**Kick-off memo: wheeled janitorial vacuum robot**

Cleaning contractors want a robot that works in schools, offices and station halls during opening hours. It vacuums small litter off the floor and carries an open waste container for larger rubbish. It moves among the public, so it needs a display, and a gaze that turns at least 25 degrees to either side.

- **Volume:** 40 a year.
- **Size and mass:** passes an 800 mm clear doorway; at most 1,350 mm high and 60 kg empty.
- **Waste:** 5 kg and at least 20 litres. The rim stands 650 to 800 mm high for seated people. For standing people its near edge must come up to at least 850 mm, fully loaded.
- **Suction:** 0.08 bar with the inlet shut. It reaches litter at least 100 mm ahead of the body and container. Exhaust is filtered to H13.
- **Driving:** at least 0.4 m/s. It turns on the spot, loaded, on carpet. It climbs 1 in 12 ramps, stands on them without power, and crosses 10 mm sills. It must not drive down stairs.
- **Energy:** two hours at 480 W. Sites have chargers for 25.6 V lithium iron phosphate batteries, 10 A, with a three-pole GX20 plug.
- **People:** someone will lean on the lowered container's rim with 200 N. Gaps that can close on a hand follow ISO 13854, or are made harmless. Stopping must not depend on software. One person must be able to push a dead robot away.
- **Display mounting:** VESA 75.
- **Cost:** works cost of 9,000 euros each, and no more than 20,000 euros for all tooling.

We build special machines in short runs. We have no injection moulding tools and can't pay for any. Two fitters assemble everything with hand tools.

---

Positions are in mm: x rearward from midway between the axles, y to the robot's right, z up from the floor.

**What the brief asks of the structure**

I budget 45 kg. The parts as drawn add up to about 52 kg, an estimate until one is weighed. With 6 kg of waste and dust, each wheel carries on average 58 × 9.81 / 4 = 142 N. The hardest cases are turning on carpet, the loaded container held out, and 200 N on its rim.

**Getting over sills and round corners**

1. *Four driven wheels, skid-steered.* The alternative is two driven wheels and castors. A 50 mm castor meeting a 10 mm sill needs a push of 1.33 times its load; a 145 mm wheel needs 0.59. Large wheels win, and without steering gear all four wheels and their bearings can be alike.

2. *Wheel drives.* The axles are 374 apart and the track is 474. At friction 1, a turn on the spot asks 142 N × 187/302 × 0.0725 m, a little over 6 N m a wheel. The 100:1 planetary motors give 7 N m rated and 12 peak. At 60 rpm the speed is 0.46 m/s.

3. *Bearings apart from the gearbox.* Two 6002 bearings in a turned housing carry each 15 mm C45 axle, so the gearbox carries no wheel load. Scrub and weight bend the axle with 111 × 72.5 + 142 × 23 = 11,300 N mm, or 39 MPa at the circlip groove.

4. *Standing on ramps.* The rear motors have spring brakes of 0.1 N m, which is 10 N m at each wheel. Together they hold 276 N; a 1 in 12 ramp pulls with 47 N. Latching release levers at the tail free them for pushing a dead robot.

**Offering the bin without trapping a hand**

5. *A tilting bin.* A fixed bin can't serve both rim heights. A vertical lift needs long guides in front of the torso. A hinge at x 78, z 660 needs one shaft, and the suction arm can use the same housing, shaft and gears. Level, the rim is at 724. At 30 degrees the front lip is at 956, and at 45 it is at 1,046. The last 15 degrees are allowed only while the liner is under half full.

6. *Bin drive.* The load's centre lies 379 ahead of the hinge and 217 below it, so its lever grows to 437 at 30 degrees. Bin and load, about 10.7 kg, then ask at most 46 N m. An 18 N m worm motor through 18 and 54 teeth gives 52 N m after losses, and the worm holds the bin. Its limiter slips at 57 N m. That is 1,056 N at the teeth, about 95 MPa at the C45 pinion's root.

7. *Leaning on the rim.* Lowered, the bin rests on a hardened 10 mm pin in an arc slot. 200 N at 482 mm plus 10.7 kg at 379 mm is 136 N m, or 3.1 kN at the pin's 43.5 radius. The 6 mm plate bears 52 MPa and the pin bends at about 570 MPa. The key bears about 150 MPa in the shaft and 206 in the 7075 gear. The teeth never carry more than the limiter's 57 N m.

8. *The gap behind the bin.* The torso's rounded top edge lies 249 from the hinge and the tub's rear wall 276. That leaves 27, where a hand needs 100. Moving the tub further forward would lengthen every lever. A 14 mm switching bumper covers the wall instead and cuts the drives at 25 N. It runs on under the bin wherever the base lies below, the left part included, because the bare bin would stop about 60 above the base.

**Sucking up litter through a moving joint**

9. *Air through the shaft.* An outside hose would have to flex through 70 degrees and could catch on people. The air runs through the wand, an elbow and the 50 mm bore of the shoulder shaft. A fixed 55 mm hose then leads to the pack on the back. The blower's 35 L/s is 16.5 m/s in the 52 mm tube.

10. *Wand.* It is a 55 × 1.5 aluminium tube, reaching 862 from its shoulder with its cuff. At 47 degrees down the cuff works 588 ahead of the shoulder. The tube and 0.2 kg at the tip ask 3.9 N m. The 10 N m drive leaves room for arm and cuff. A sill met head-on pushes the wand onto its stop, where the limiter can't help, so the cuff ends in a 50 mm rubber lip that folds.

**A body without mould tools**

11. *Frame.* A bent steel tray carries the drives. An aluminium deck and four 30 × 30 slotted posts carry the torso. Slots let the fitters place plates without welding jigs.

12. *Skin.* One large injection tool could use up the 20,000 euros. I use 3 mm ABS sheet, cut and hot-bent, with edges resting on printed PA12 corner beads. Only the bin, liner, tyre and cuff need moulds.

**Stopping without a processor**

13. *One series chain.* The stop button, the bumper and both brake-release switches feed one rail. It holds the drive contactor, the brake coils, the motor bridges and the head servo's relay. Breaking it stops every drive, while the computer stays on. The charger's plug also holds the contactor open.

14. *Stairs.* Four floor sensors look at the wheel tracks, 295 ahead of the front axle and 230 behind the rear one. Stopping should take under 60 mm.

15. *Energy.* 25.6 V × 40 Ah / 480 W = 2.1 h. The battery lies low, above the wheel motors, and slides out at the rear.

**How the pieces are made**

- Tray, screen bracket, deck, shelf, brace and small plates: sheet, cut and bent, with clinch nuts because the sheet is too thin for threads.
- Shoulder and motor plates: 6 mm aluminium, cut, with bearing and gearbox bores milled to fix the gear centres.
- Housings, shafts, hubs, pillars: turned. Gears: turned, hobbed and broached.
- Posts and wand: sawn stock.
- Covers: ABS sheet in flat panels and single-direction bends, painted.
- Beads, skirt, head, pack housings, wheels, wand arm and duct: printed PA12.
- Bin and liner: rotationally moulded HDPE. Tyres and cuff: moulded rubber.
- Bought: motors, bearings, seals, blower, bag, H13 filter, hose, battery, sensors, display, computer, bumper.

**Order of assembly and service**

1. Wheel bearing units and motors go onto the open tray, then brace, shelf, and deck with posts.
2. Base cover, skirt, belly plate with two drivers, side and tail panels, wheels.
3. Top plate, neck, screen and head.
4. Both shoulders, the hose, and the back plate with its boards. Leads are plugged in while the frame is open. Head cables pass two 22 × 12 slots in the pan hub, wide enough for a USB plug. Cables from the base rise through the deck's window.
5. Torso shell, bin, wand, vacuum pack, and the battery last.

The branch fuses and the torso boards' plugs are reached through a cover on the torso's right side, the main fuse and the wheel motors through the belly plate's opening. Bag and filter come out through the pack's door.

**Check against the brief**

- Doorway: met; 648 wide over the shoulder domes. Height: met, 1,191.
- Mass: about 52 kg by estimate; to be weighed.
- Waste: met; about 23 litres, rim at 724, loaded lip at 956.
- Suction 0.08 bar: the blower's rating; leakage to be tested. Reach: met, about 160 ahead of the lowered bin. Exhaust: H13 filter fitted; its seal is to be tested.
- Speed: met with the wand up, 0.46 m/s; missed with it down, at 0.2. Can the buyer accept that? Turning: not shown; with the weight evenly spread it asks 6.4 of the rated 7 N m, too close on an estimated mass. The wheel loads with the full bin held out have to be worked out; on real carpet to be tested. Ramps: met by calculation; climbing asks 0.9 N m a wheel. Sills: 34 clear under the screw heads; crossing to be tested. Stopping at stairs: to be tested.
- Two hours: met by calculation with a new, full battery, 2.1 h; an aged one will fall short. It must be exchanged once it holds less than 2 × 480 / 25.6 = 37.5 Ah. Charging: the GX20 socket fits. A 10 A fuse would have no margin at the full 10 A, so fuse, lead and socket contacts are for 15 A; to be tested.
- 200 N on the lowered rim: met by calculation at pin, plate and key, as hardened steel yields at about 1,500 MPa, the 6061 plate and shaft at 240 and the 7075 gear at 500. Lean and waste tip with 49 N m; the robot's weight, if centred, resists with 95. The pillars that carry the pin's 3.1 kN across 60 mm, and their screws, have to be worked out. The four M6 screws at the arm's hub take 136 / (4 × 0.018) = 1,890 N each. At a friction of 0.15 that needs 12.6 kN of preload, and class 8.8 gives about 10, so dowels must take the torque; the moulded arm is to be tested. Raised and full, the bin can sink under about 27 N more at its front rim, because the limiter slips. The shoulder needs a lock that holds when someone leans there and opens by hand to free anyone caught; its load has to be worked out.
- Hand gaps: the ISO 13854 distance is missed, with 13 left behind the bumper and about 50 under it. The bumper has to make both gaps harmless; its protection is to be tested. So is the wand's cuff, which comes down to 3 above the floor and can press with 18 / 0.588 = 31 N, plus its own weight, before its limiter slips.
- Stop without software: met for the button and the bumper; missed at stairs, where the floor sensors act through software. They must open the series chain by contacts of their own; how has to be worked out, and someone then has to draw the robot back. Pushing a dead robot: to be tested.
- Gaze: met, 30 degrees each way. VESA 75: met.
- Cost: not costed; quotes for 40 a year must be held against 9,000 euros each and 20,000 for tooling. Sheet covers, printed corners, shared shoulder parts and only four moulded pieces serve it.
- Hand tools: not enough for clinch nuts, bearings and stop pins, which need a press. Suppliers must fit them, or the buyer must allow a bench press.
- Weak spots: with its weight centred, 52 × 9.81 × 187 / 1,191 = 80 N at the head's top can tip it forward or back. The axles must stand further apart; how far has to be worked out, and turning then asks more of the motors. The base grows with them, so the front floor sensors must be moved to see past its nose, and the bumper must reach as far forward. With the wand down it must creep at 0.2 m/s.

**Not yet fit to move among people: tipping, the bin and stairs**

The model that follows has neither the longer wheelbase, with floor sensors and bumper to suit, nor the bin lock, nor floor sensors with contacts of their own, nor dowels at the arm's hub. All four hold up its release, as does the buyer's answer on speed.

design.py (build123d, millimetres) builds the pieces and their assembly, and ends with product, the parts list, where each made piece names the folder of its shop programs. Its other words: bodies: what moves as one, the first standing still; joins: how the copies of a body hold; joints: a tree, each at 0 in the pose drawn; couples: gears, screws, belts and cables; rolls: how it runs on the floor; cables: drawn only; order: each copy with the way it comes from, and how far; show: about six seconds of the product at work; along: threaded on before the wire is fixed; yearly: how many are made in a year; spec: the ratings, loads, sizes and flows of such a product; drives: what moves each axis; tools: tool points with their payload. Part 1 of 5:

FILE: design.py
import math
from functools import cache

from build123d import *

# Janitorial robot. It looks toward -x, its left side is -y; x = 0 lies midway between the axles.
# Outlines are lists of (u, v) or (u, v, corner radius), counter-clockwise.

# Covers: flat or hot-bent ABS panels that lie on the lips of quarter-round beads
SKIN, BEAD, LIP, SEAM = 3, 13, 7, 0.2
CORNER = BEAD + 1
SHEET, BEND = 2, 2  # chassis steel and its inner bend radius
PLATE = 6  # frame plates
CLEAR = {3: 3.4, 4: 4.5, 5: 5.5, 6: 6.6}
PITCH = {3: 0.5, 4: 0.7, 5: 0.8, 6: 1}
CLINCH_HOLE, STUD_HOLE, STUD_H = {5: 6.4, 6: 8.7}, 4.2, 10  # clinch nuts, M3 clinch standoffs
KEY_W, KEY_L, KEY_IN, KEY_OUT, KEY_PLAY = 5, 16, 3, 2.3, 0.03  # DIN 6885 A 5 x 5 x 16; the hubs' keyways slide over it
TIGHT, PILOT, SLIP = 0.02, 0.04, 0.08  # on the diameter: bearing seats N7 and keyways P9; spigots in H7 bores; hubs that slide on
WASHER = 5.3, 15, 1  # ISO 7093 M5, under every screw head on a cover

# Base
BASE_FRONT, BASE_REAR, BASE_HALF, BASE_LOW, BASE_TOP, NOSE_R = -250, 241, 195, 37, 227, 92
BASE = [(BASE_FRONT, BASE_LOW, CORNER), (BASE_REAR, BASE_LOW, CORNER), (BASE_REAR, BASE_TOP, CORNER), (BASE_FRONT, BASE_TOP, NOSE_R)]
BEAD_SPLIT = 0  # each side's bead is two prints
AXLE_X, WHEEL_R, WHEEL_W, WHEEL_FACE, RIM_D, CAP_D = 187, 72.5, 36, 255, 127, 48
WALL, FLOOR, WALL_TOP, TRAY_FRONT, TRAY_REAR = 172, 39, 218, -232, 222  # chassis tray
DECK_TOP, DECK_T, DECK_FRONT, DECK_REAR = BASE_TOP - SKIN, 3, -150, 215
DECK_WAY, BRACE_X, FLANGE_H = ((-120, 175), 170), (-214, -156), 28
TAIL_X, TAIL_TOP, TAIL_TABS, TAB_END = BASE_REAR - SKIN, 209, ((104, 130), (183, 206)), 108  # tail panel, and the tray's tabs behind it
DOOR_HALF, DOOR_Z, DOORWAY, DOORWAY_LOW = 125, (77, 212), 208, 80  # battery door
SHELF_TOP, BULKHEAD_X, STRAP_X, STRAP_W, STRAP_FOOT = 105, -76, (10, 170), 30, 120
BATTERY, BATTERY_X, PAD_T, PAD_SQUEEZE = (290, 200, 100), -68, 10, 3
BATTERY_PLAY, LEAD_IN, LEAD_ANGLE = 3, 14, 30  # each side and above, for a case that varies by 1.5; the straps' flared mouths
PLUG_Z, BULKHEAD_Z = 30, 155  # the battery's plug lies 20 below its middle, so that it mates one way up only
KEEPER_X, KEEPER_T, KEEPER_Z = BATTERY_X + BATTERY[0] + PAD_T - PAD_SQUEEZE, 3, (82, 145)
BELLY, BELLY_LAP = (270, 230), 20  # service opening in the floor
SPACER_H = 20  # hexagon standoffs behind the covers

# Sensors for driving
POD_TILT, POD_L, POD_BORE, POD_BOLT = 45, 20, 20, 16  # the cliff sensors look through their panels, down onto the wheels' tracks
POD_FRONT, POD_REAR, POD_HEAD = (84, 315), (146, 153), (-49, 1131)  # y, z
LIDAR_X, LIDAR_Z, LIDAR_HOLES, LIDAR_BOLT_Z = -157, 277, [(-24, 0), (24, 0)], 293
RADAR, RADAR_X, RADAR_Z, SONAR_Y, SONAR_Z = (30, 52, 12), -220, 128, (-135, -60, 60, 135), 64

# Wheel drive, along its axle from the tray wall's outer face outward
MOTOR_D, MOTOR_FACE, MOTOR_PCD, MOTOR_BOSS, MOTOR_SHAFT, MOTOR_LONG = 45, -12, 32, 25, 10, 131
BRAKE_D, BRAKE_LONG, LEVER_Y, LEVER_L = 38, 20, 14, 57  # the levers end flush with the battery door
RELEASE_SWITCH = (4, 14), (-3.2, 3.2), (18, 38)  # beside each lever
FLANGE_D, FLANGE_T, FLANGE_PCD, FLANGE_FLOOR, NOSE_D, NOSE_END, SPIGOT = 58, 10, 50, -8, 42, 52, -3.5
AXLE_D, AXLE_START, AXLE_END, COLLAR_D, AXLE_KEY = 15, -7, 72, 20, 62
MOTOR_KEY, SLOT_END, SLOT_FLOOR = 3, 9.5, 4.5  # the motor's key runs in a slot through the axle's collar
BEARING_D, BEARING_W, BEARING_Z, BEARING_STEP, SEAL_W = 32, 9, (12, 33), 29, 7  # 6002; lip seal 15 x 32 x 7
WHEEL_OUT = WHEEL_FACE - WALL
WHEEL_WEB, WHEEL_SEAT, TRACK = AXLE_END + 4, NOSE_END + 5, 2 * WHEEL_FACE - WHEEL_W
WHEEL_FLANGE, WHEEL_PCD, WHEEL_PILOT = 62, 52, 30  # the metal hub inside each wheel

# Torso
TORSO_FRONT, TORSO_HALF, TORSO_LOW, TORSO_TOP = -135, 156, 243, 799
WAIST_X, WAIST_Z, WAIST_R, BACK_LEAN, HIP_LEAN = 164, 358, 370, 9.3, 22.3
STUB_Z, STUB_TAPER, BEAD_JOINT, SHELL_R, FLARE = 724, (4.5, 16), 620, 8, 14
SERVICE, SERVICE_XZ, SERVICE_BOLTS, NUT_STRIP = (180, 160), (30, 385), (204, 130), 20  # opening in the right side


def back_x(z):
    """The torso's back at height z, on its straight parts."""
    return WAIST_X + abs(z - WAIST_Z) * math.tan(math.radians(BACK_LEAN if z > WAIST_Z else HIP_LEAN))


TORSO = [(TORSO_FRONT, 200), (back_x(200), 200), (WAIST_X, WAIST_Z, WAIST_R), (back_x(TORSO_TOP), TORSO_TOP, CORNER), (TORSO_FRONT, TORSO_TOP, CORNER)]
POST, POST_X, POST_Y, SLOT_LIP = 30, (-96, 152), 112, 2.2  # 30 x 30 profile, slot 8
TOP_Z = TORSO_TOP - SKIN - PLATE
BACK_X, BACK_T, BACK_Z = POST_X[1] + POST / 2, 3, (262, 745)  # back plate
DRIVER, POWER, CONTROL, PCB, PCB_EDGE = (100, 80), (160, 90), (80, 70), 1.6, 5  # boards
DRIVER_PLUGS = {"supply": (0, -33), "motor 1": (-22, -33), "motor 2": (22, -33), "encoder 1": (-31, 34), "encoder 2": (31, 34), "sensors": (0, 34), "bus in": (-44, 23.5), "bus out": (-44, 9.5), "brakes": (44, 23)}
POWER_PLUGS = {"front": (-58, -36), "rear": (-36, -36), "shoulders": (-14, -36), "blower": (8, -36), "contactor": (33, -36), "battery": (55, -36), "charger": (66, -8),
               "computer": (-62, 38), "display": (-46, 38), "fan": (-32, 38), "control": (-10, 38), "stop": (10, 38), "bumper": (23, 38), "coil": (36, 38), "key": (56, 38), "releases": (44, 10)}
CONTROL_PLUGS = {"power": (-20, -29), "bus": (0, -29), "computer": (18, -29), "servo": (-18, 29), "cliff": (0, 29), "blower": (18, 29)}
FAN, FAN_PITCH, FAN_T, NECK_WAY, SCREEN_WAY = 60, 50, 25, 46, 5
SCREEN_LEADS = (4, -4), (6, 3)  # diameter and y of the display's supply and signal leads

# Shoulders, along the axis from the shoulder plate's outer face outward
SHOULDER_Z, BIN_X, WAND_X = 660, 78, 0
SHOULDER_Y, PLATE_Z = POST_Y + POST / 2 + PLATE, (560, 755)
BIG_BORE, BIG_D, BIG_W, BIG_Z, BIG_STEP, RING_STEP = 60, 78, 10, (-31, -5), 73, 65  # 6812 bearings and their shoulders
HOUSING_D, HOUSING_FLANGE, HOUSING_T, HOUSING_PCD = 90, 124, 6, 112
AIR, SHAFT_END, SHAFT_FLANGE, SHAFT_BACK, SHAFT_FACE, SHAFT_PCD, FELT_T = 50, -84, 96, 7.2, 19, 82, 1.5
MODULE, WHEEL_TEETH, PINION_TEETH, BACKLASH, GEAR_Z = 2, 54, 18, 0.1, (-51, -33)
CENTRES = MODULE * (WHEEL_TEETH + PINION_TEETH) / 2
GEAR_KEY, PINION_Z, PINION_GRUB, PINION_HUB, WORM_SHAFT, WORM_BOSS = -41, (-64, -52, -32), -58, 28, 14, 26
PILLAR_H, PILLAR_D, PILLAR_THREAD, PILLAR_DRILL, PILLARS = 60, 16, 15, 19, [(-70, 25), (40, 58), (48, -70), (-62, -42)]
SEAT_D, SEAT_DEEP = 12, 2.5  # the pillars' spigots stand in these seats, and so fix the gears' centres
MOTOR_PLATE_Z = -2 * PLATE - PILLAR_H
WORM_HOLES = [(x, y - CENTRES) for x in (-25, 25) for y in (-22, 22)]
STOP_R, STOP_D, STOP_L, STOP_ANGLE, OVERRUN = 43.5, 10, 40, 12, 1
BIN_LIFT, WAND_POSE, WAND_UP, WAND_DOWN, PAN = 45, 32, 23, 47, 30  # on its lower stop the wand's cuff is 3 above the floor
SWITCH_ANGLE, READER_HOLES, DUCT_EARS = 90 + BIN_LIFT / 2, [(-7, 52), (7, 52)], [(50, -28), (-50, 28)]
ARM_IN, RING_D, RING_H, DOME_D, CAP_HOLE = 160, 112, 14, 84, 64
HUB_BOSS, HUB_PCD, HUB_PILOT, BUMPER_WAY = 64, 36, 20, 12  # the bumper's lead passes the hub with its plug

# Bin
BIN_FRONT, BIN_LEFT, BIN_RIGHT, BIN_LOW, BIN_TOP, BIN_R, BIN_EDGE, BIN_WALL = -404, -246, 93, 293, 724, 32, 6, 4
BIN_REAR = -198
BUMPER_T, BUMPER_Y, BUMPER_FRONT, BUMPER_LEAD = 14, (-152, 90), -250, (-168, 480)  # on the tub's rear wall, under its heel and under its left leg; x and z of its lead
BUMPER_BOLTS, BUMPER_BOSS, BUMPER_THREAD = [(y, z) for y in (-110, 50) for z in (340, 680)], 9, 10
SLEEVE_HOLE, SLEEVE_SINK, SINK_M5 = 14, 19, 11.3  # the arm's wall round each sleeve; countersink for ISO 10642
LEG_X, ARM_LOW, ARM_END, ARMPIT_R = -133, 596, 124, 95
ARM_BOLTS = [(x, y) for x in range(-166, -45, 40) for y in (-38, 38)]  # from the shoulder's axis
BIN_MOUTH, ARM_PLATE_W, ARM_SLOT = BIN_WALL + 0.5, 96, (10, 106)  # the mouth's inset; the slot in the arm's end that its plate slides through
LINER_TOP, LINER_STEP, LINER_WALL, LINER_GAP = BIN_TOP - 1, 510, 3, 4
GRIP, GRIP_DEEP, GRIP_Z = (100, 32), 25, 650

# Wand, in the shoulder's frame with x along the tube
WAND_Y, WAND_D, WAND_WALL, WAND_ROOT, REACH, CUFF_D, CUFF_L = 246, 55, 1.5, 110, 862, 68, 65
CUFF_LIP, CUFF_BORE, CUFF_RIM = 50, 63, 3  # the cuff's thin, soft part beyond the tube's end
ARM_OUT, ARM_R, ARM_NOSE, CLAMP_L, ELBOW_R, DUCT_D = 290, 72, 185, 20, 55, 56
WAND_Z, WAND_L = WAND_Y - SHOULDER_Y, REACH - CUFF_LIP - WAND_ROOT
DUCT_END, DUCT_R, STUB_X, HOSE_X, HOSE_D, CLIP_W = 125, 45, (176, 238), (98, 203), 62, 12
EARTH_X, EAR_T = WAND_ROOT + 12, 6

# Vacuum pack
PACK_HALF, PACK_LOW, PACK_TOP, PACK_BEAD, PACK_FLOOR, FLOOR_T = 125, 268, 752, 5, 420, 4
PACK_HEEL, PACK_NECK = 361, 276
PACK = [(140, PACK_LOW), (PACK_HEEL, PACK_LOW, 105), (PACK_NECK, PACK_TOP, 55), (140, PACK_TOP)]
PACK_LEAN = math.atan2(PACK_HEEL - PACK_NECK, PACK_TOP - PACK_LOW)
PACK_BOLTS, PACK_GRIP = [(y, z) for y in (-66, 66) for z in (500, 665)], 11.4  # reached through the bag door
HATCH, HATCH_Z, HATCH_BOLTS, GASKET_W = (170, 210), 578, (204, 170), 9
BLOWER_X, BLOWER_PCD, MOUNT_H, BUFFER_D, FILTER, FILTER_LOW, LEAD = 256, 104, 15, 15, (120, 160, 20), 429, (-72, 372)
FILTER_TOP, NOTCH, GRID_Z, RIB_Y, RIB_H = FILTER_LOW + FILTER[2], (25, 10), (8, 16), (-83, -45, 45, 83), 5
PANEL_BOLTS, GASKET_T, GASKET_GAP, SEAL_RING = [(y, z) for y in (-100, 100) for z in (545, 690)], 4, 2.8, (32, 40)
SUMP_LOW, GUARD_D = PACK_FLOOR - MOUNT_H + GASKET_GAP, 62  # the floor sinks under the filter, and leaves a plenum 17 deep

# Screen, neck and head
SCREEN, SCREEN_T, SCREEN_FOOT, SCREEN_TILT, GLASS, GLASS_T = (243, 254), 18, (-91, 803), 47.5, (210, 216), 8
VESA, VESA_AT, BRACKET_X, BRACKET_BOLT = 75, 98, 30, (48, 14)  # VESA 75
LEDGE_X, LEDGE_HALF, LEDGE_H, LEDGE_BOLT = (-110, -86), 85, 13, (-101, 60)
NECK_X, NECK_D, NECK_TOP, NECK_PCD = 152, 130, 1005, 108
BLOCK_X, BLOCK_HALF, BLOCK_LOW = 83, 88, 987
COLUMN_DEEP, COLUMN_HALF, COLUMN_TOP, COLUMN_R, WING_BOLT = 78, 115, 1119, 12, (24, 85)
PAN_Z, PAN_PCD, PAN_HUB_PCD, PAN_WAY, HUB_WAY = 985, 96, 78, 17, (22, 12)  # each way passes a USB plug
LUG_R, LUG_HALF = 53, 6  # the head's stop lug: inner radius and half its angle
SERVO_Z, SERVO_HOLES, HORN_Z, HORN_PCD = 966, [(x, y) for x in (-34.85, 14.65) for y in (-5, 5)], 983.4, 14
PANEL_X, STOP_Z, KEY_Z = NECK_X + 66, 915, 860  # switch panel behind the neck
FACE_X, HEAD_SEAM, HEAD_REAR, HEAD_HALF, HEAD_LOW, HEAD_TOP, FACE_R = 55, 82, 161, 128, 1006, 1175, 26
EYE_Z, BEZEL, BEZEL_H, WINDOW, LENS_D = 1126, (170, 52), 10, (150, 36), 26
MOUTH_Z, MOUTH, PANE = 1059, (152, 38), 2
SLIT, DISC_H, LID_D, LID_T, DISC_PCD = 4, 12, 112, 1.5, 102

UP, DOWN, AHEAD, BEHIND, LEFT, RIGHT = (0, 0, 1), (0, 0, -1), (-1, 0, 0), (1, 0, 0), (0, -1, 0), (0, 1, 0)
SIDES, ADD, CUT, KEEP = (-1, 1), Mode.ADD, Mode.SUBTRACT, Mode.INTERSECT
FAR = 1500


# ---------------------------------------------------------------- drawing aids


def outline(points):
    """A face in XY within the points, with their corners rounded."""
    corners, ends, edges = [Vector(p[0], p[1]) for p in points], [], []
    for k, p in enumerate(points):
        here, radius = corners[k], p[2] if len(p) > 2 else 0
        a, b = (corners[k - 1] - here).normalized(), (corners[(k + 1) % len(points)] - here).normalized()
        half = math.acos(max(-1, min(1, a.dot(b)))) / 2
        run = radius / math.tan(half)
        ends.append((here + a * run, here + (a + b).normalized() * (radius / math.sin(half) - radius) if radius else None, here + b * run))
    for before, (start, middle, end) in zip(ends[-1:] + ends, ends):
        if (start - before[2]).length > 1e-6:
            edges.append(Edge.make_line(before[2], start))
        if middle is not None:
            edges.append(Edge.make_three_point_arc(start, middle, end))
    return Face(Wire(edges))


def inset(points, by, closed=True):
    """The same line, moved to its left: inward, for an outline."""
    moved, last = [], len(points) - 1
    for k, p in enumerate(points):
        here = Vector(p[0], p[1])
        a, b = (here - Vector(*points[k - 1][:2])).normalized(), (Vector(*points[(k + 1) % len(points)][:2]) - here).normalized()
        if not closed:
            a, b = (b, b) if k == 0 else (a, a) if k == last else (a, b)
        shift = Vector(-a.Y - b.Y, a.X + b.X) * (by / (1 + a.dot(b)))
        radius = max(p[2] - math.copysign(1, a.cross(b).Z) * by, 0) if len(p) > 2 and p[2] else 0
        moved.append((p[0] + shift.X, p[1] + shift.Y, radius))
    return moved


def strip(points, thickness):
    """The section of a bent sheet that lies to the left of an open line."""
    return points + inset(points, thickness, closed=False)[::-1]


def oblong(us, vs, radius=0):
    (u0, u1), (v0, v1) = sorted(us), sorted(vs)
    return [(u0, v0, radius), (u1, v0, radius), (u1, v1, radius), (u0, v1, radius)]


def span(size, middle=0):
    return middle - size / 2, middle + size / 2


def circle_of(pcd, count=4, first=45, middle=(0, 0)):
    turns = [math.radians(first + 360 * k / count) for k in range(count)]
    return [(middle[0] + pcd / 2 * math.cos(a), middle[1] + pcd / 2 * math.sin(a)) for a in turns]


def grid(u, v, middle=(0, 0)):
    return [(middle[0] + a * u / 2, middle[1] + b * v / 2) for a in SIDES for b in SIDES]


def at(point, way=UP, x_dir=None):
    """A place whose z points along way."""
    return Plane(origin=point, z_dir=way, x_dir=x_dir or (RIGHT if abs(way[0]) > 0.5 else BEHIND)).location


def on(points, z, way=UP, frame=Location()):
    return [frame * at((x, y, z), way) for x, y in points]


def prism(points, plane, start, end, edge=0):
    """The outline on a plane, from start to end along its normal, with the edges of both ends rounded."""
    start, end = sorted((start, end))
    solid = Solid.extrude(plane.offset(start) * outline(points), plane.z_dir * (end - start))
    ends = [face for face in solid.faces() if face.geom_type == GeomType.PLANE and abs(face.normal_at().dot(plane.z_dir)) > 0.999]
    return solid.fillet(edge, [e for face in ends for e in face.edges()]) if edge else solid


def upright(points, zs, mode=ADD, edge=0):
    """Feature: a plan outline (x, y) between two heights."""
    add(prism(points, Plane.XY, *zs, edge), mode=mode)


def across(points, ys, mode=ADD, edge=0):
    """Feature: a side outline (x, z) between two y."""
    add(prism(points, Plane.XZ, -ys[0], -ys[1], edge), mode=mode)


def along(points, xs, mode=ADD, edge=0):
    """Feature: a front outline (y, z) between two x."""
    add(prism(points, Plane.YZ, *xs, edge), mode=mode)


def block(xs, ys, zs, mode=ADD, radius=0):
    upright(oblong(xs, ys, radius), zs, mode)


def rounds(places, d, zs, mode=ADD):
    """Feature: a cylinder at each place, between two heights along its z."""
    low, high = sorted(zs)
    add([place * Solid.make_cylinder(d / 2, high - low, Plane.XY.offset(low)) for place in places], mode=mode)


def holes(places, d, zs):
    rounds(places, d, zs, CUT)


def turned(points, mode=ADD, place=Location()):
    """Feature: a section (radius, z) turned about z."""
    add(place * Solid.revolve(Plane.XZ * outline(points), 360, Axis.Z), mode=mode)


def sector(radii, zs, angles):
    """Feature: part of a ring about z, between two angles."""
    add(Rot(0, 0, min(angles)) * Solid.revolve(Plane.XZ * outline(oblong(radii, zs)), abs(angles[1] - angles[0]), Axis.Z))


def elbow(d, start, corner, end, radius, mode=ADD):
    """Feature: a pipe along z from start, which bends at z = corner and runs on to x = end."""
    path = Wire.make_polygon([(0, 0, start), (0, 0, corner), (end, 0, corner)], close=False)
    path = path.fillet_2d(radius, [path.vertices().sort_by_distance((0, 0, corner))[0]])
    add(Solid.sweep(Face(Wire.make_circle(d / 2, Plane.XY.offset(start))), path), mode=mode)


def mirrored(part):
    with BuildPart() as other:
        add(part.mirror(Plane.XZ))
    return other.part


# ---------------------------------------------------------------- where each copy stands

HERE = [Location()]
HALF_TURN = Rot(0, 0, 180)


def outward(x, y, z):
    """A frame on the robot's side: z points out, y up."""
    return at((x, y, z), RIGHT if y > 0 else LEFT, AHEAD if y > 0 else BEHIND)


def both_sides(points, y):
    return [outward(x, side * y, z) for side in SIDES for x, z in points]


def within(frames, places):
    return [frame * place for frame in frames for place in places]


def behind(places, depth):
    """The same axes, seen from the other side of a wall."""
    return [place * Pos(0, 0, -depth) * Rot(180, 0, 0) for place in places]


def raised(places, by):
    return [place * Pos(0, 0, by) for place in places]


def on_back(y, z):
    """A frame on the back panel's upper part, z pointing out."""
    lean = math.radians(BACK_LEAN)
    return at((back_x(z), y, z), (math.cos(lean), 0, -math.sin(lean)))


def spun(count):
    """Evenly round z."""
    return [Rot(0, 0, 360 * k / count) for k in range(count)]


def pod_at(x, place, side, inward):
    """A frame on the inner face of the torso's front or the tail panel; its x points away from the middle of the tyre's track."""
    y, z = place
    return at((x, side * y, z), inward, (0, side * (y - TRACK / 2), z))


def pcb_holes(size):
    return grid(size[0] - 2 * PCB_EDGE, size[1] - 2 * PCB_EDGE)


AXLES = [outward(x, side * WALL, WHEEL_R) for x in (-AXLE_X, AXLE_X) for side in SIDES]
SHOULDERS = BIN_SIDE, WAND_SIDE = outward(BIN_X, -SHOULDER_Y, SHOULDER_Z), outward(WAND_X, SHOULDER_Y, SHOULDER_Z)
SHAFTS = BIN_SHAFT, WAND_SHAFT = BIN_SIDE * HALF_TURN, WAND_SIDE * Rot(0, 0, -WAND_POSE)
WORMS = within(SHOULDERS, [Pos(0, -CENTRES, 0)])
PINIONS = WORMS[0] * Rot(0, 0, 90), WORMS[1] * Rot(0, 0, 90 + WAND_POSE * WHEEL_TEETH / PINION_TEETH)
SHAFT_HOLES = circle_of(SHAFT_PCD, 2, 60) + circle_of(SHAFT_PCD, 2, 120)
STOP_AT = circle_of(2 * STOP_R, 1, STOP_ANGLE)
SWITCHES = circle_of(2 * STOP_R, 1, SWITCH_ANGLE) + circle_of(2 * STOP_R, 1, SWITCH_ANGLE - BIN_LIFT)
ARM_FACE = ARM_IN - SHOULDER_Y
CAPS = BIN_SIDE * Pos(0, 0, -BIN_LEFT - SHOULDER_Y), WAND_SHAFT * Pos(0, 0, ARM_OUT - SHOULDER_Y)
CLAMP = at((ARM_NOSE + CLAMP_L / 2 + 1, -WAND_D / 2 - 9, WAND_Z + 9))
TUBE_AT = at((0, 0, WAND_Z), BEHIND)  # along the wand
AIR_AT = at((0, 0, SHOULDER_Z), BEHIND)  # along the hose
POSTS = [(x, side * POST_Y) for x in POST_X for side in SIDES]
DRIVERS = [Pos(x, 0, FLOOR - SHEET + STUD_H) for x in (-65, 65)] + [at((BACK_X + BACK_T - STUD_H, -45, 560), AHEAD, LEFT)]
POWER_AT, CONTROL_AT = (at((BACK_X + BACK_T - STUD_H, y, z), AHEAD, LEFT) for y, z in ((0, 440), (55, 560)))
BOARD_HOLES = within(DRIVERS, on(pcb_holes(DRIVER), 0)) + on(pcb_holes(POWER), 0, UP, POWER_AT) + on(pcb_holes(CONTROL), 0, UP, CONTROL_AT)
COMPUTER_AT, BLOWER_DRIVER_AT = at((BACK_X, 38, 325), AHEAD, LEFT), at((BACK_X, -58, 325), AHEAD, LEFT)
COMPUTER_HOLES, UNIT_HOLES = grid(VESA, VESA), [(0, -18), (0, 18)]
CONTACTOR_AT, FUSE_AT = (at((BULKHEAD_X - SHEET, y, BULKHEAD_Z), AHEAD, LEFT) for y in (-80, 80))
SOCKET_AT, SOCKET_HOLES = at((BULKHEAD_X, 0, SHELF_TOP + PLUG_Z), BEHIND), [(-30, 0), (30, 0)]
PODS = [pod_at(TORSO_FRONT + SKIN, POD_FRONT, side, BEHIND) for side in SIDES] + [pod_at(TAIL_X, POD_REAR, side, AHEAD) for side in SIDES] + [at((FACE_X + SKIN, *POD_HEAD), BEHIND, UP)]
POD_AXIS, POD_HOLES = Rot(0, POD_TILT, 0), [(0, -POD_BOLT), (0, POD_BOLT)]
LIDAR_AT, RADAR_AT = at((LIDAR_X, 0, LIDAR_Z), DOWN, RIGHT), at((RADAR_X, 0, RADAR_Z), AHEAD, UP)
SERVICE_AT = outward(SERVICE_XZ[0], TORSO_HALF, SERVICE_XZ[1])
NECK = Pos(NECK_X, 0, 0)
SCREEN_AT = Pos(SCREEN_FOOT[0], 0, SCREEN_FOOT[1]) * Rot(0, -SCREEN_TILT, 0)
HATCH_AT = at((PACK_HEEL - (HATCH_Z - PACK_LOW) * math.tan(PACK_LEAN), 0, HATCH_Z), (math.cos(PACK_LEAN), 0, math.sin(PACK_LEAN)))
BLOWER_AT = Pos(BLOWER_X, 0, PACK_FLOOR - MOUNT_H)
MOUNTS = circle_of(BLOWER_PCD, 3, 90)
WINGS = [NECK * Pos(0, 0, TORSO_TOP), NECK * Pos(0, 0, TORSO_TOP) * HALF_TURN]
CAP_MID, CAP_BOLTS = (HEAD_LOW + COLUMN_TOP) / 2, [(90, -32), (90, 32)]
COLUMN_CAPS = [NECK * Pos(0, 0, CAP_MID), NECK * Pos(0, 0, CAP_MID) * Rot(180, 0, 0)]
EYE, MOUTH_AT = at((FACE_X, 0, EYE_Z), AHEAD, LEFT), at((FACE_X, 0, MOUTH_Z), AHEAD, LEFT)
EYE_HOLES, MOUTH_HOLES, MOUTH_BOSS = [(-20, 0), (20, 0)], [(-86, 0), (86, 0)], 11
SPEAKER_AT, MIC_AT = at((HEAD_REAR - SKIN, 90, 1147), BEHIND), at((100, -108, HEAD_LOW + SKIN), DOWN)
LEAD_AT, LIDAR_WAY = at((BACK_X, *LEAD), AHEAD), at((TORSO_FRONT, 0, LIDAR_Z - 11), AHEAD)
GROMMET_HOLE, GROMMET_BORE, LEAD_HOLE, NECK_HOLE, PLUG_HOLE = 20, 15, 26, 22, 20  # cable ways, each wide enough for its plugs
screen_way, neck_ways = on([(SCREEN_WAY, 0)], TOP_Z, DOWN), on([(0, -NECK_WAY), (0, NECK_WAY)], TOP_Z, DOWN, NECK)
head_ways, earth_screw = on(circle_of(2 * PAN_WAY, 2, 90), HORN_Z + 3), on([(0, -150)], FLOOR, DOWN)

side_screws = both_sides([(15 - AXLE_X, 115), (15 + AXLE_X, 115)], BASE_HALF)
shelf_screws, brace_screws = both_sides([(-30, SHELF_TOP + 15), (170, SHELF_TOP + 15)], WALL), both_sides([(-15 - AXLE_X, 115)], WALL)
deck_screws = both_sides([(x, DECK_TOP - 17) for x in (-120, 30, 185)], WALL)
strap_screws = on([(x, side * STRAP_FOOT) for x in STRAP_X for side in SIDES], SHELF_TOP + SHEET)
tail_screws = [at((BASE_REAR, side * (WALL - 20), sum(zs) / 2), BEHIND) for side in SIDES for zs in TAIL_TABS]
door_holes = [at((BASE_REAR, side * (TAB_END + 8), sum(zs) / 2), BEHIND) for side in SIDES for zs in TAIL_TABS]
service_holes = on(grid(*SERVICE_BOLTS), 0, UP, SERVICE_AT)
door_screws, service_screws = raised(door_holes, SKIN), raised(service_holes, SKIN)
nut_strips, strip_nuts = on([(side * SERVICE_BOLTS[0] / 2, 0) for side in SIDES], -SKIN - SHEET, UP, SERVICE_AT), behind(service_holes, SKIN + SHEET)
bumper_screws, bumper_way = [at((BIN_REAR - BIN_WALL, y, z), AHEAD) for y, z in BUMPER_BOLTS], [at((BUMPER_LEAD[0], -ARM_IN, BUMPER_LEAD[1]), RIGHT)]
arm_screws = on(ARM_BOLTS, ARM_FACE, DOWN, BIN_SIDE)
pod_screws, radar_screws = within(PODS, on(POD_HOLES, -SKIN, DOWN)), on(UNIT_HOLES, -SHEET, DOWN, RADAR_AT)
hanger_screws = [at((TORSO_FRONT + SKIN, y, LIDAR_BOLT_Z), BEHIND) for y, _ in LIDAR_HOLES]
skirt_screws = on(grid(160, 284, (30, 0)), BASE_TOP + 4)
plate_screws = both_sides([(x, z) for x in POST_X for z in PLATE_Z], SHOULDER_Y)
back_screws = [at((BACK_X + BACK_T, side * POST_Y, z), BEHIND) for side in SIDES for z in (285, 722)]
front_screws = [at((TORSO_FRONT, side * POST_Y, z), AHEAD) for side in SIDES for z in (360, 660)]
flank_screws = both_sides([(POST_X[1], 690)], TORSO_HALF)
pack_nuts = [at((BACK_X, y, z), AHEAD) for y, z in PACK_BOLTS]
pack_washers = behind(pack_nuts, BACK_T + PACK_GRIP)
belly_screws = on([(x, side * (BELLY[1] + BELLY_LAP) / 2) for x in (-110, 0, 110) for side in SIDES], FLOOR - SHEET, DOWN)
keeper_screws = [at((KEEPER_X + KEEPER_T, side * 65, KEEPER_Z[0] + 8), BEHIND) for side in SIDES]
neck_screws = on(circle_of(NECK_PCD), TOP_Z, DOWN, NECK)
wing_screws = on(grid(2 * WING_BOLT[0], 2 * WING_BOLT[1]), TOP_Z, DOWN, NECK)
ledge_screws = on([(LEDGE_BOLT[0], side * LEDGE_BOLT[1]) for side in SIDES], TOP_Z, DOWN)
bracket_screws = on([(BRACKET_BOLT[0], side * BRACKET_BOLT[1]) for side in SIDES], TOP_Z, DOWN)
face_screws = [at((HEAD_SEAM + SKIN, y, z), BEHIND) for y, z in grid(239, 130, (0, (HEAD_LOW + HEAD_TOP) / 2))]
cap_screws = [at((HEAD_REAR - SKIN, side * y, CAP_MID + z), AHEAD) for side in SIDES for y, z in CAP_BOLTS]
disc_screws = on(circle_of(DISC_PCD, 3, 0), HEAD_TOP + 6, UP, NECK)
pan_screws, head_screws = on(circle_of(PAN_PCD), PAN_Z + 4, UP, NECK), on(circle_of(PAN_HUB_PCD), HEAD_LOW + SKIN, UP, NECK)
vesa_screws = on(grid(VESA, VESA, (VESA_AT, 0)), -SCREEN_T - SHEET, DOWN, SCREEN_AT)
hatch_screws = on(grid(*HATCH_BOLTS), GASKET_GAP + SKIN, UP, HATCH_AT)
mount_screws = on(MOUNTS, MOUNT_H + FLOOR_T, UP, BLOWER_AT)
panel_screws = behind([on_back(y, z) for y, z in PANEL_BOLTS], SKIN)
sonars, pod_sensors = [at((BASE_REAR, y, SONAR_Z), BEHIND) for y in SONAR_Y], behind(within(PODS, [POD_AXIS]), SKIN - POD_L)
cliff_sensors, fill_sensor = pod_sensors[:4], pod_sensors[4:]
brake_levers = [at((AXLE_X, side * LEVER_Y, WHEEL_R), BEHIND, (0, side, 0)) for side in SIDES]
nozzle_camera, charge_socket = [at((TORSO_FRONT, 70, 272), AHEAD)], [outward(SERVICE_XZ[0], TORSO_HALF, 272)]
stop_button, key_switch = [at((PANEL_X, 0, STOP_Z), BEHIND)], [at((PANEL_X, 0, KEY_Z), BEHIND)]
wall_studs = raised(side_screws, -SKIN - SPACER_H)  # the covers' standoffs pass the wall and draw it to brace and shelf
tray_nuts = behind(tail_screws + door_holes, SKIN + SHEET) + behind(belly_screws, 2 * SHEET)
brace_nuts = behind(brace_screws + wall_studs[0::2], 2 * SHEET)
shelf_nuts = behind(shelf_screws + wall_studs[1::2] + strap_screws, 2 * SHEET) + behind(keeper_screws, KEEPER_T + SHEET)
deck_nuts = behind(deck_screws, SHEET + DECK_T) + behind(skirt_screws, 4 + SKIN + DECK_T)
bracket_nuts = behind(bracket_screws, PLATE + SKIN + SHEET)


def slot_nuts(screws, depth):
    """A nut behind each screw, under the lips of an upright slot."""
    return [at(p.position, tuple(Plane(p).z_dir), UP) for p in raised(screws, -depth - SLOT_LIP)]


# ---------------------------------------------------------------- chassis


@cache
def make_chassis_tray():
    outer = BEND + SHEET
    with BuildPart() as tray:
        along(strip([(-WALL, WALL_TOP), (-WALL, FLOOR, outer), (WALL, FLOOR, outer), (WALL, WALL_TOP)], SHEET), (TRAY_FRONT, TRAY_REAR))
        across([(TRAY_FRONT, 150), (TRAY_FRONT + 60, WALL_TOP), (TRAY_FRONT, WALL_TOP)], span(FAR), CUT)  # under the nose
        for zs in TAIL_TABS:
            upright(strip([(TRAY_REAR, -WALL), (TAIL_X, -WALL, outer), (TAIL_X, -TAB_END)], SHEET), zs)
            upright(strip([(TAIL_X, TAB_END), (TAIL_X, WALL, outer), (TRAY_REAR, WALL)], SHEET), zs)
        for x in (-135, -25, 85):
            across(oblong((x, x + 90), (136, 192), 10), span(FAR), CUT)  # lightening
        for x in (-120, 15):
            across(oblong((x, x + 105), (58, 96), 10), span(FAR), CUT)
        block(span(BELLY[0]), span(BELLY[1]), (FLOOR, FLOOR + SHEET), CUT, 15)
        holes(AXLES, NOSE_D + 0.2, (-SHEET, 0))
        holes(within(AXLES, on(circle_of(FLANGE_PCD), 0)), CLEAR[4], (-SHEET, 0))
        holes(shelf_screws + brace_screws + deck_screws + wall_studs, CLEAR[5], (-SHEET, 0))
        holes(tray_nuts, CLINCH_HOLE[5], (-SHEET, 0))
        holes(earth_screw, CLEAR[6], (-SHEET, 0))
    return tray.part


@cache
def make_belly_plate():
    """Carries the wheel drivers, and keeps splashes from them. Wheel motors, contactor and main fuse are changed through its opening."""
    with BuildPart() as plate:
        block(span(BELLY[0] + 2 * BELLY_LAP), span(BELLY[1] + 2 * BELLY_LAP), (FLOOR - SHEET, FLOOR), radius=15)
        holes(belly_screws, CLEAR[5], (-SHEET, 0))
        holes(BOARD_HOLES[:8], STUD_HOLE, (-STUD_H, 0))
    return plate.part


@cache
def make_battery_keeper():
    """Presses the battery into its socket, through a foam pad."""
    with BuildPart() as keeper:
        along(oblong(span(160), KEEPER_Z, 8), (KEEPER_X, KEEPER_X + KEEPER_T))
        holes(keeper_screws, CLEAR[5], (-KEEPER_T, 0))
    return keeper.part


def cross_member(xs):
    """Feature: a channel that ties the tray's walls together just above the wheel motors."""
    outer, half, low = BEND + SHEET, WALL - SHEET, SHELF_TOP - SHEET
    along(strip([(-half, low + FLANGE_H), (-half, low, outer), (half, low, outer), (half, low + FLANGE_H)], SHEET), xs)


@cache
def make_front_brace():
    low = SHELF_TOP - SHEET
    with BuildPart() as brace:
        cross_member(BRACE_X)
        across(strip([(RADAR_X, RADAR_Z + RADAR[0] / 2), (RADAR_X, low, BEND + SHEET), (BRACE_X[0], low)], SHEET), span(RADAR[1] + 4))  # carries the radar
        holes(brace_nuts, CLINCH_HOLE[5], (-SHEET, 0))
        holes(radar_screws, CLEAR[4], (-SHEET, 0))
        holes([RADAR_AT], 14, (-SHEET, 0))  # for its lead
    return brace.part


@cache
def make_battery_shelf():
    outer, half, low = BEND + SHEET, WALL - SHEET, SHELF_TOP - SHEET
    front, rear = BULKHEAD_X - SHEET, KEEPER_X
    with BuildPart() as shelf:
        block((front + outer, rear - outer), span(2 * (half - outer)), (low, SHELF_TOP))
        cross_member((-50, DECK_REAR))
        across(strip([(front, 195), (front, low, outer), (rear - SHEET, low, BEND), (rear - SHEET, KEEPER_Z[0])], SHEET), span(250))  # bulkhead and rear lip
        for xs in ((-45, 75), (100, 200)):
            block(xs, span(150), (low, SHELF_TOP), CUT, 12)
        for side in SIDES:
            block((40, 140), (side * 108, side * 150), (low, SHELF_TOP), CUT, 12)  # cable and air ways
        along(oblong(span(42), span(22, SOCKET_AT.position.Z), 2), (front, BULKHEAD_X), CUT)
        holes(on(SOCKET_HOLES, 0, UP, SOCKET_AT) + within([CONTACTOR_AT, FUSE_AT], on(UNIT_HOLES, 0)), CLEAR[4], (-SHEET, 0))
        holes(shelf_nuts, CLINCH_HOLE[5], (-SHEET, 0))
    return shelf.part


@cache
def make_battery_strap():
    half, top, foot = BATTERY[1] / 2 + BATTERY_PLAY, BATTERY[2] + BATTERY_PLAY, STRAP_FOOT + 12
    root, flare = STRAP_W / 2 + 4, math.radians(LEAD_ANGLE)
    mouth = strip([(STRAP_W / 2, half), (root, half, BEND + SHEET), (root + LEAD_IN * math.cos(flare), half + LEAD_IN * math.sin(flare))], SHEET)
    with BuildPart() as strap:
        along(strip([(-foot, 0), (-half, 0, BEND + SHEET), (-half, top, BEND), (half, top, BEND), (half, 0, BEND + SHEET), (foot, 0)], SHEET), span(STRAP_W))
        for side in SIDES:  # each leg has a flared tab, which steers the battery in
            upright([(p[0], side * p[1], *p[2:]) for p in mouth][::side], (20, top - 20))
        holes(on([(0, -STRAP_FOOT), (0, STRAP_FOOT)], 0), CLEAR[5], (0, SHEET))
    return strap.part


DECK_WINDOW = oblong(DECK_WAY[0], span(DECK_WAY[1]), 15)


@cache
def make_deck():
    outer, half, low = 2 * DECK_T, WALL - SHEET, DECK_TOP - FLANGE_H
    with BuildPart() as deck:
        along(strip([(half, low), (half, DECK_TOP, outer), (-half, DECK_TOP, outer), (-half, low)], DECK_T), (DECK_FRONT, DECK_REAR))
        upright(DECK_WINDOW, (DECK_TOP - DECK_T, DECK_TOP), CUT)  # cable and air way
        holes(on(POSTS, DECK_TOP), CLEAR[6], (-DECK_T, 0))
        holes(deck_nuts, CLINCH_HOLE[5], (-DECK_T, 0))
    return deck.part


# ---------------------------------------------------------------- base covers


@cache
def make_base_cover():
    with BuildPart() as cover:
        across(strip([(BASE_REAR, TAIL_TOP), BASE[2], BASE[3], BASE[0], (TRAY_FRONT - 0.8, BASE_LOW)], SKIN), span(2 * (BASE_HALF - BEAD - SEAM)))
        block((DECK_WAY[0][0] - 7, DECK_WAY[0][1] + 7), span(2 * POST_Y + POST + 6), (DECK_TOP, BASE_TOP), CUT, 4)  # under the torso
        holes(skirt_screws, CLEAR[5], (-10, 0))
    return cover.part


def pod_holes(numbers):
    """Feature: what the nth sensor pods need in their panel."""
    window = prism(oblong(span(POD_BORE + 10, -SKIN / 2), span(POD_BORE - 2), POD_BORE / 2 - 1), Plane.XY, -SKIN, 0)
    add([PODS[n] * window for n in numbers], mode=CUT)
    holes([pod_screws[2 * n + k] for n in numbers for k in (0, 1)], CLEAR[3], (-SKIN, 0))


@cache
def make_tail_panel():
    with BuildPart() as panel:
        across(strip([(TRAY_REAR + 1, BASE_LOW), BASE[1], (BASE_REAR, TAIL_TOP - 0.5)], SKIN), span(2 * (BASE_HALF - BEAD - SEAM)))
        along(oblong(span(DOORWAY), (DOORWAY_LOW, FAR), 8), (TAIL_X, BASE_REAR), CUT)
        along(oblong(span(2 * LEVER_Y + 36), (WHEEL_R - 12.5, FAR), 4), (TAIL_X, BASE_REAR), CUT)  # a finger reaches the brake levers here
        holes(tail_screws + door_holes, CLEAR[5], (-SKIN, 0))
        holes(sonars, 18.3, (-SKIN, 0))
        pod_holes((2, 3))
    return panel.part


@cache
def make_battery_door():  # no lead hangs on it
    with BuildPart() as door:
        along(oblong(span(2 * DOOR_HALF), DOOR_Z, 8), (BASE_REAR, BASE_REAR + SKIN))
        holes(door_screws, CLEAR[5], (-SKIN, 0))
    return door.part


@cache
def make_sensor_pod():
    """Aims a cliff sensor at the floor on its wheel's track, or the fill sensor into the bin."""
    with BuildPart() as pod:
        rounds([POD_AXIS], POD_BORE + 5, (-POD_BORE, POD_L))
        block(span(FAR), span(FAR), (-FAR, 0), CUT)
        block(span(9), span(2 * POD_BOLT + 9), (0, 9), radius=4.5)
        holes([POD_AXIS], POD_BORE, (-POD_BORE, POD_L - SKIN))
        holes([POD_AXIS], 12.3, (0, POD_L))
        holes(on(POD_HOLES, 0), 2.3, (0, 7.5))
    return pod.part


@cache
def make_battery_pad():  # drawn before it is squeezed
    with BuildPart() as pad:
        with BuildSketch():
            RectangleRounded(100, 30, 6)
        extrude(amount=PAD_T)
    return pad.part


def wheel_notches(ys):
    for x in (-AXLE_X, AXLE_X):
        r = NOSE_D / 2 + 1.5
        across([(x - r, BASE_LOW + BEAD), (x + r, BASE_LOW + BEAD), (x + r, WHEEL_R + r, r - 0.5), (x - r, WHEEL_R + r, r - 0.5)], ys, CUT)


@cache
def make_base_side():
    with BuildPart() as side:
        across(inset(BASE, BEAD + SEAM), span(SKIN))
        wheel_notches(span(SKIN))
        holes([place for place in side_screws if place.position.Y > 0], CLEAR[5], span(FAR))
    return side.part


def base_bead(xs):
    """Part of the right side's bead, with a lip under the side panel and one under the cover."""
    flat, root = BASE_HALF - BEAD, BASE_HALF - BEAD - LIP
    with BuildPart() as bead:
        across(BASE, (flat - 3 * BEAD, BASE_HALF), edge=BEAD)
        block(span(FAR), (0, flat), span(FAR), CUT)
        across(inset(BASE, SKIN), (root, flat))
        across(inset(BASE, 2 * SKIN), (0, BASE_HALF - 2 * SKIN), CUT, BEAD - 2 * SKIN)
        across(inset(BASE, BEAD), (BASE_HALF - SKIN, FAR), CUT)
        across(inset(BASE, BEAD + LIP), (0, FAR), CUT)
        wheel_notches((flat, FAR))
        block(xs, span(FAR), span(FAR), KEEP)
    return bead.part


@cache
def make_nose_bead_right():
    return base_bead((-FAR, BEAD_SPLIT))


@cache
def make_tail_bead_right():
    return base_bead((BEAD_SPLIT, FAR))


@cache
def make_nose_bead_left():
    return mirrored(make_nose_bead_right())


@cache
def make_tail_bead_left():
    return mirrored(make_tail_bead_right())


# ---------------------------------------------------------------- wheel drive


def chamfered(points, size=0.5):
    """A turned section in which each point marked True loses its corner."""
    out = []
    for k, p in enumerate(points):
        if p[-1] is not True:
            out.append(p)
            continue
        for q in (points[k - 1], points[(k + 1) % len(points)]):
            run = math.dist(p[:2], q[:2])
            out.append((p[0] + (q[0] - p[0]) * size / run, p[1] + (q[1] - p[1]) * size / run))
    return out


MOTOR_FLANGE = chamfered([(MOTOR_BOSS / 2 + 0.05, MOTOR_FACE, True), (FLANGE_D / 2, MOTOR_FACE, True), (FLANGE_D / 2, -SHEET, True), (NOSE_D / 2, -SHEET, True), (NOSE_D / 2, FLANGE_FLOOR), (MOTOR_BOSS / 2 + 0.05, FLANGE_FLOOR)])
BEARING_SEAT, INNER_END = BEARING_D - TIGHT, BEARING_Z[0] + BEARING_W
AXLE_CLIP = (14.3, BEARING_Z[1] + BEARING_W, BEARING_Z[1] + BEARING_W + 1.1)  # DIN 471 groove
BEARING_HOUSING = chamfered([(BEARING_D / 2 + 0.2, SPIGOT, True), ((NOSE_D - PILOT) / 2, SPIGOT, True), ((NOSE_D - PILOT) / 2, 0), (FLANGE_D / 2, 0, True), (FLANGE_D / 2, FLANGE_T, True), (NOSE_D / 2, FLANGE_T), (NOSE_D / 2, NOSE_END, True),
                             (BEARING_SEAT / 2, NOSE_END, True), (BEARING_SEAT / 2, BEARING_Z[1]), (BEARING_STEP / 2, BEARING_Z[1]), (BEARING_STEP / 2, INNER_END),  # a bearing goes in from each end
                             (BEARING_SEAT / 2, INNER_END), (BEARING_SEAT / 2, BEARING_Z[0]), (BEARING_D / 2 + 0.2, BEARING_Z[0] - 1)])
BEARING_SPACER = chamfered([(AXLE_D / 2 + 0.1, 0, True), (10, 0), (10, BEARING_Z[1] - INNER_END), (AXLE_D / 2 + 0.1, BEARING_Z[1] - INNER_END, True)], 0.3)

AXLE = chamfered([(0, AXLE_START), (COLLAR_D / 2, AXLE_START, True), (COLLAR_D / 2, BEARING_Z[0]), (AXLE_D / 2, BEARING_Z[0]),
                  (AXLE_D / 2, AXLE_CLIP[1]), ((AXLE_D - PILOT) / 2, AXLE_CLIP[2]), ((AXLE_D - PILOT) / 2, AXLE_END, True), (0, AXLE_END)], 0.8)
SOCKET_DEEP, END_THREAD, END_DRILL = 19, 13, 17
WHEEL_HUB = chamfered([(AXLE_D / 2, NOSE_END + 1, True), (WHEEL_FLANGE / 2, NOSE_END + 1, True), (WHEEL_FLANGE / 2, WHEEL_SEAT, True), (WHEEL_PILOT / 2, WHEEL_SEAT),
                       (WHEEL_PILOT / 2, WHEEL_WEB, True), (CLEAR[6] / 2, WHEEL_WEB), (CLEAR[6] / 2, AXLE_END), (AXLE_D / 2, AXLE_END)])
WHEEL_BOLTS, HUB_KEY_END = circle_of(WHEEL_PCD), AXLE_END - 1
HUB_KEY_R, HUB_KEY_AT = (KEY_W + KEY_PLAY) / 2, AXLE_D / 2 + KEY_W - KEY_IN


def groove(sizes, reach):
    """Feature: a circlip groove (diameter, from, to), open toward the diameter reach."""
    turned(oblong((sizes[0] / 2, reach / 2), sizes[1:]), CUT)


def keyway(shaft_d, z):
    """Feature: a closed keyway on a shaft's +x side."""
    along(oblong(span(KEY_W - TIGHT), span(KEY_L, z), (KEY_W - TIGHT) / 2), (shaft_d / 2 - KEY_IN, shaft_d), CUT)


def insert_holes(places, d, length):
    """Feature: a seat for a heat-set insert, with room for the screw's tip."""
    holes(places, d + 1, (-length - 1.5, 0))


def drilled(d, z, depth, way):
    """Feature: a blind hole on the axis that ends in the drill's point."""
    turned([(0, z), (d / 2, z), (d / 2, z + way * depth), (0, z + way * (depth + d / 2 * math.tan(math.radians(20))))], CUT)


@cache
def make_motor_flange():
    with BuildPart() as flange:
        turned(MOTOR_FLANGE)
        with PolarLocations(MOTOR_PCD / 2, 4, 45):
            Hole(CLEAR[4] / 2)
        with PolarLocations(FLANGE_PCD / 2, 4, 45):
            Hole(4 / 2)  # M4
    return flange.part


@cache
def make_bearing_housing():
    with BuildPart() as housing:
        turned(BEARING_HOUSING)
        holes(on(circle_of(FLANGE_PCD), 0), CLEAR[4], (0, FLANGE_T))
    return housing.part


@cache
def make_bearing_spacer():
    with BuildPart() as spacer:
        turned(BEARING_SPACER)
    return spacer.part


@cache
def make_axle():
    with BuildPart() as axle:
        turned(AXLE)
        groove(AXLE_CLIP, COLLAR_D)
        drilled(MOTOR_SHAFT, AXLE_START, SOCKET_DEEP, 1)
        drilled(5, AXLE_END, END_DRILL, -1)
        holes(HERE, 6, (AXLE_END - END_THREAD, AXLE_END))  # M6
        along(oblong(span(MOTOR_KEY), (AXLE_START - MOTOR_KEY, SLOT_END), MOTOR_KEY / 2), (SLOT_FLOOR, COLLAR_D), CUT)
        keyway(AXLE_D, AXLE_KEY)
    return axle.part


@cache
def make_wheel_hub():
    """Takes the torque from the key, at 73 MPa for the peak 12 N m, and passes it to the wheel by four screws of 115 N each.
    The end screw clamps its web to the axle, metal on metal."""
    with BuildPart() as hub:
        turned(WHEEL_HUB)
        block((0, HUB_KEY_AT + HUB_KEY_R), span(2 * HUB_KEY_R), (NOSE_END, HUB_KEY_END), CUT, HUB_KEY_R)  # blind keyway, round beyond the key's top
        holes(on(WHEEL_BOLTS, WHEEL_SEAT), CLEAR[4], (-5, 0))
    return hub.part


@cache
def make_wheel():
    rim, cap, out, inner = RIM_D / 2, CAP_D / 2, WHEEL_OUT, WHEEL_OUT - WHEEL_W
    bore, boss, boss_end = WHEEL_PILOT / 2 + 0.15, WHEEL_FLANGE / 2, WHEEL_SEAT + 11.5
    with BuildPart() as wheel:
        turned(chamfered([(bore, WHEEL_SEAT, True), (boss, WHEEL_SEAT), (boss, boss_end), (cap + 2, boss_end), (cap + 2, out - SKIN), (rim - 3, out - SKIN), (rim - 3, inner + 2), (boss + 2, inner + 2), (boss + 2, inner),
                          (rim, inner), (rim, out), (cap + SEAM, out), (cap + SEAM, out - 1.8), (21, out - 1.8), (21, out - 12), (22, out - 12), (22, out - 16), (bore, out - 16)]))
        with BuildSketch(Plane.XY.offset(WHEEL_SEAT + 1)):  # ribs
            with PolarLocations((cap + rim) / 2 - 1, 8):
                Rectangle(rim - cap - 3, 2)
        extrude(amount=out - WHEEL_SEAT - SKIN)
        insert_holes(on(WHEEL_BOLTS, WHEEL_SEAT, DOWN), 4, 8)
    return wheel.part


def snap_fingers(hole, grip, slit, wall=1.2, root=0, leg=0):
    """Feature: six fingers that hang from z = root, with barbs that spring out behind a hole whose far edge is at z = -grip.
    The barbs' 30 degree backs let go at a hand's pull. A leg is a flat ring that carries the roots from further out."""
    r, tip = hole / 2 - SEAM, -grip - 3.7
    turned([(r - wall, root), (r - wall, tip), (r - 0.2, tip), (r + 0.8, -grip - 1.7), (r + 0.8, -grip - 1.4), (r, -grip), (r, root)])
    add([turn * prism(oblong((0, hole), span(slit)), Plane.XY, tip, root) for turn in spun(6)], mode=CUT)
    if leg:
        turned(oblong((r - wall, r + leg), (root, root + 2)))


@cache
def make_hub_cap():
    with BuildPart() as cap:
        snap_fingers(42, 10.1, 8)
        rounds(HERE, CAP_D, (0, 1.8))
        block((CAP_D / 2 - 2, CAP_D), span(6), (0, 1.8), CUT)  # pry notch, undercut for a blade
        block((CAP_D / 2 - 4, CAP_D), span(6), (0, 0.8), CUT)
    return cap.part


@cache
def make_tyre():
    rim, half = RIM_D / 2 + 0.02, WHEEL_W / 2
    with BuildPart() as tyre:
        turned([(rim, -half), (WHEEL_R - 1.5, -half, 7), (WHEEL_R, -6, 40), (WHEEL_R, 6, 40), (WHEEL_R - 1.5, half, 7), (rim, half)])
    return tyre.part


# ---------------------------------------------------------------- torso frame

POST_SLOT = [(15, -4.1), (15 - SLOT_LIP, -4.1), (15 - SLOT_LIP, -8.2), (9.6, -8.2), (6, -4.6), (6, 4.6), (9.6, 8.2), (15 - SLOT_LIP, 8.2), (15 - SLOT_LIP, 4.1), (15, 4.1), (14.9, 14.9)]
POST_SECTION = [(u * c - v * s, u * s + v * c) for c, s in ((1, 0), (0, 1), (-1, 0), (0, -1)) for u, v in POST_SLOT[:-1] + [(15, 14), (14, 15)]]
POST_L, POST_CORE, POST_THREAD = TOP_Z - DECK_TOP, 5, 18


@cache
def make_post():
    with BuildPart() as post:
        upright(POST_SECTION, (0, POST_L))
        Hole(POST_CORE / 2)
        holes(HERE, 6, (0, POST_THREAD))  # M6
        holes(HERE, 6, (POST_L - POST_THREAD, POST_L))
    return post.part


def deck_holes(zs):
    """Feature: what passes through both the top plate and the top deck."""
    holes([NECK], FAN - 3, zs)
    holes(neck_ways, NECK_HOLE, (-20, 0))
    holes(screen_way, LEAD_HOLE, (-20, 0))
    holes(neck_screws + bracket_screws, CLEAR[5], (-20, 0))
    holes(wing_screws + ledge_screws, CLEAR[4], (-20, 0))


@cache
def make_top_plate():
    zs, half = (TOP_Z, TOP_Z + PLATE), TORSO_HALF - BEAD - LIP - 1
    with BuildPart() as plate:
        block((TORSO_FRONT + BEAD + LIP + 1, 210), span(2 * half), zs, radius=4)
        for side in SIDES:
            block((-78, 102), (side * 46, side * 115), zs, CUT, 12)
        block((64, 104), span(64), zs, CUT, 12)
        block((-88, -16), span(64), zs, CUT, 12)
        deck_holes(zs)
        holes(on(grid(FAN_PITCH, FAN_PITCH), 0, UP, NECK), 4, zs)  # M4
        with Locations(*[(x, y, zs[1]) for x, y in POSTS]):
            CounterSinkHole(CLEAR[6] / 2, 13.5 / 2, counter_sink_angle=90)
    return plate.part


def shoulder_plate(frame):
    """The plate that carries a shoulder between two posts, in that shoulder's frame."""
    screws = [frame.inverse() * place for place in plate_screws if place.position.Y * frame.position.Y > 0]
    cover = [frame.inverse() * place for place in flank_screws if place.position.Y * frame.position.Y > 0]
    xs, ys = sorted({round(p.position.X) for p in screws}), sorted({round(p.position.Y) for p in screws})
    with BuildPart() as plate:
        block((xs[0] - POST / 2, xs[1] + POST / 2), (ys[0] - 15, ys[1] + 15), (-PLATE, 0), radius=6)
        for x in xs:  # tabs that stop under the top plate and set its height
            block(span(POST - 12, x), (ys[1], TOP_Z - SHOULDER_Z), (-PLATE, 0), radius=2)
        block((xs[0] + 15, -86), (-85, 80), (-PLATE, 0), CUT, 12)
        holes(HERE, HOUSING_D, (-PLATE, 0))  # H7
        holes(screws + on(PILLARS, 0), CLEAR[6], (-PLATE, 0))
        holes(on(circle_of(HOUSING_PCD), 0) + cover, 5, span(100))  # M5
        holes(on(PILLARS, -PLATE), SEAT_D, (0, SEAT_DEEP))
    return plate.part


@cache
def make_bin_shoulder_plate():
    return shoulder_plate(BIN_SIDE)


@cache
def make_wand_shoulder_plate():
    return shoulder_plate(WAND_SIDE)


@cache
def make_back_plate():
    xs = (BACK_X, BACK_X + BACK_T)
    with BuildPart() as plate:
        along(oblong(span(2 * POST_Y + POST), BACK_Z, 6), xs)
        along(oblong(span(90), span(88, SHOULDER_Z), 15), xs, CUT)  # the hose passes here
        for place, size in ((POWER_AT, POWER), (CONTROL_AT, CONTROL), (DRIVERS[2], DRIVER)):
            along(oblong(span(size[0] - 30, place.position.Y), span(size[1] - 30, place.position.Z), 8), xs, CUT)  # lightening
        holes([LEAD_AT], GROMMET_HOLE, span(20))
        holes(back_screws, CLEAR[6], span(20))
        holes(pack_nuts, CLINCH_HOLE[6], span(20))
        holes(on(COMPUTER_HOLES, 0, UP, COMPUTER_AT) + on(UNIT_HOLES, 0, UP, BLOWER_DRIVER_AT), CLEAR[4], span(20))
        holes(BOARD_HOLES[8:], STUD_HOLE, (-STUD_H, 0))
    return plate.part


# ---------------------------------------------------------------- torso covers

DECK_END = back_x(TORSO_TOP) - 17
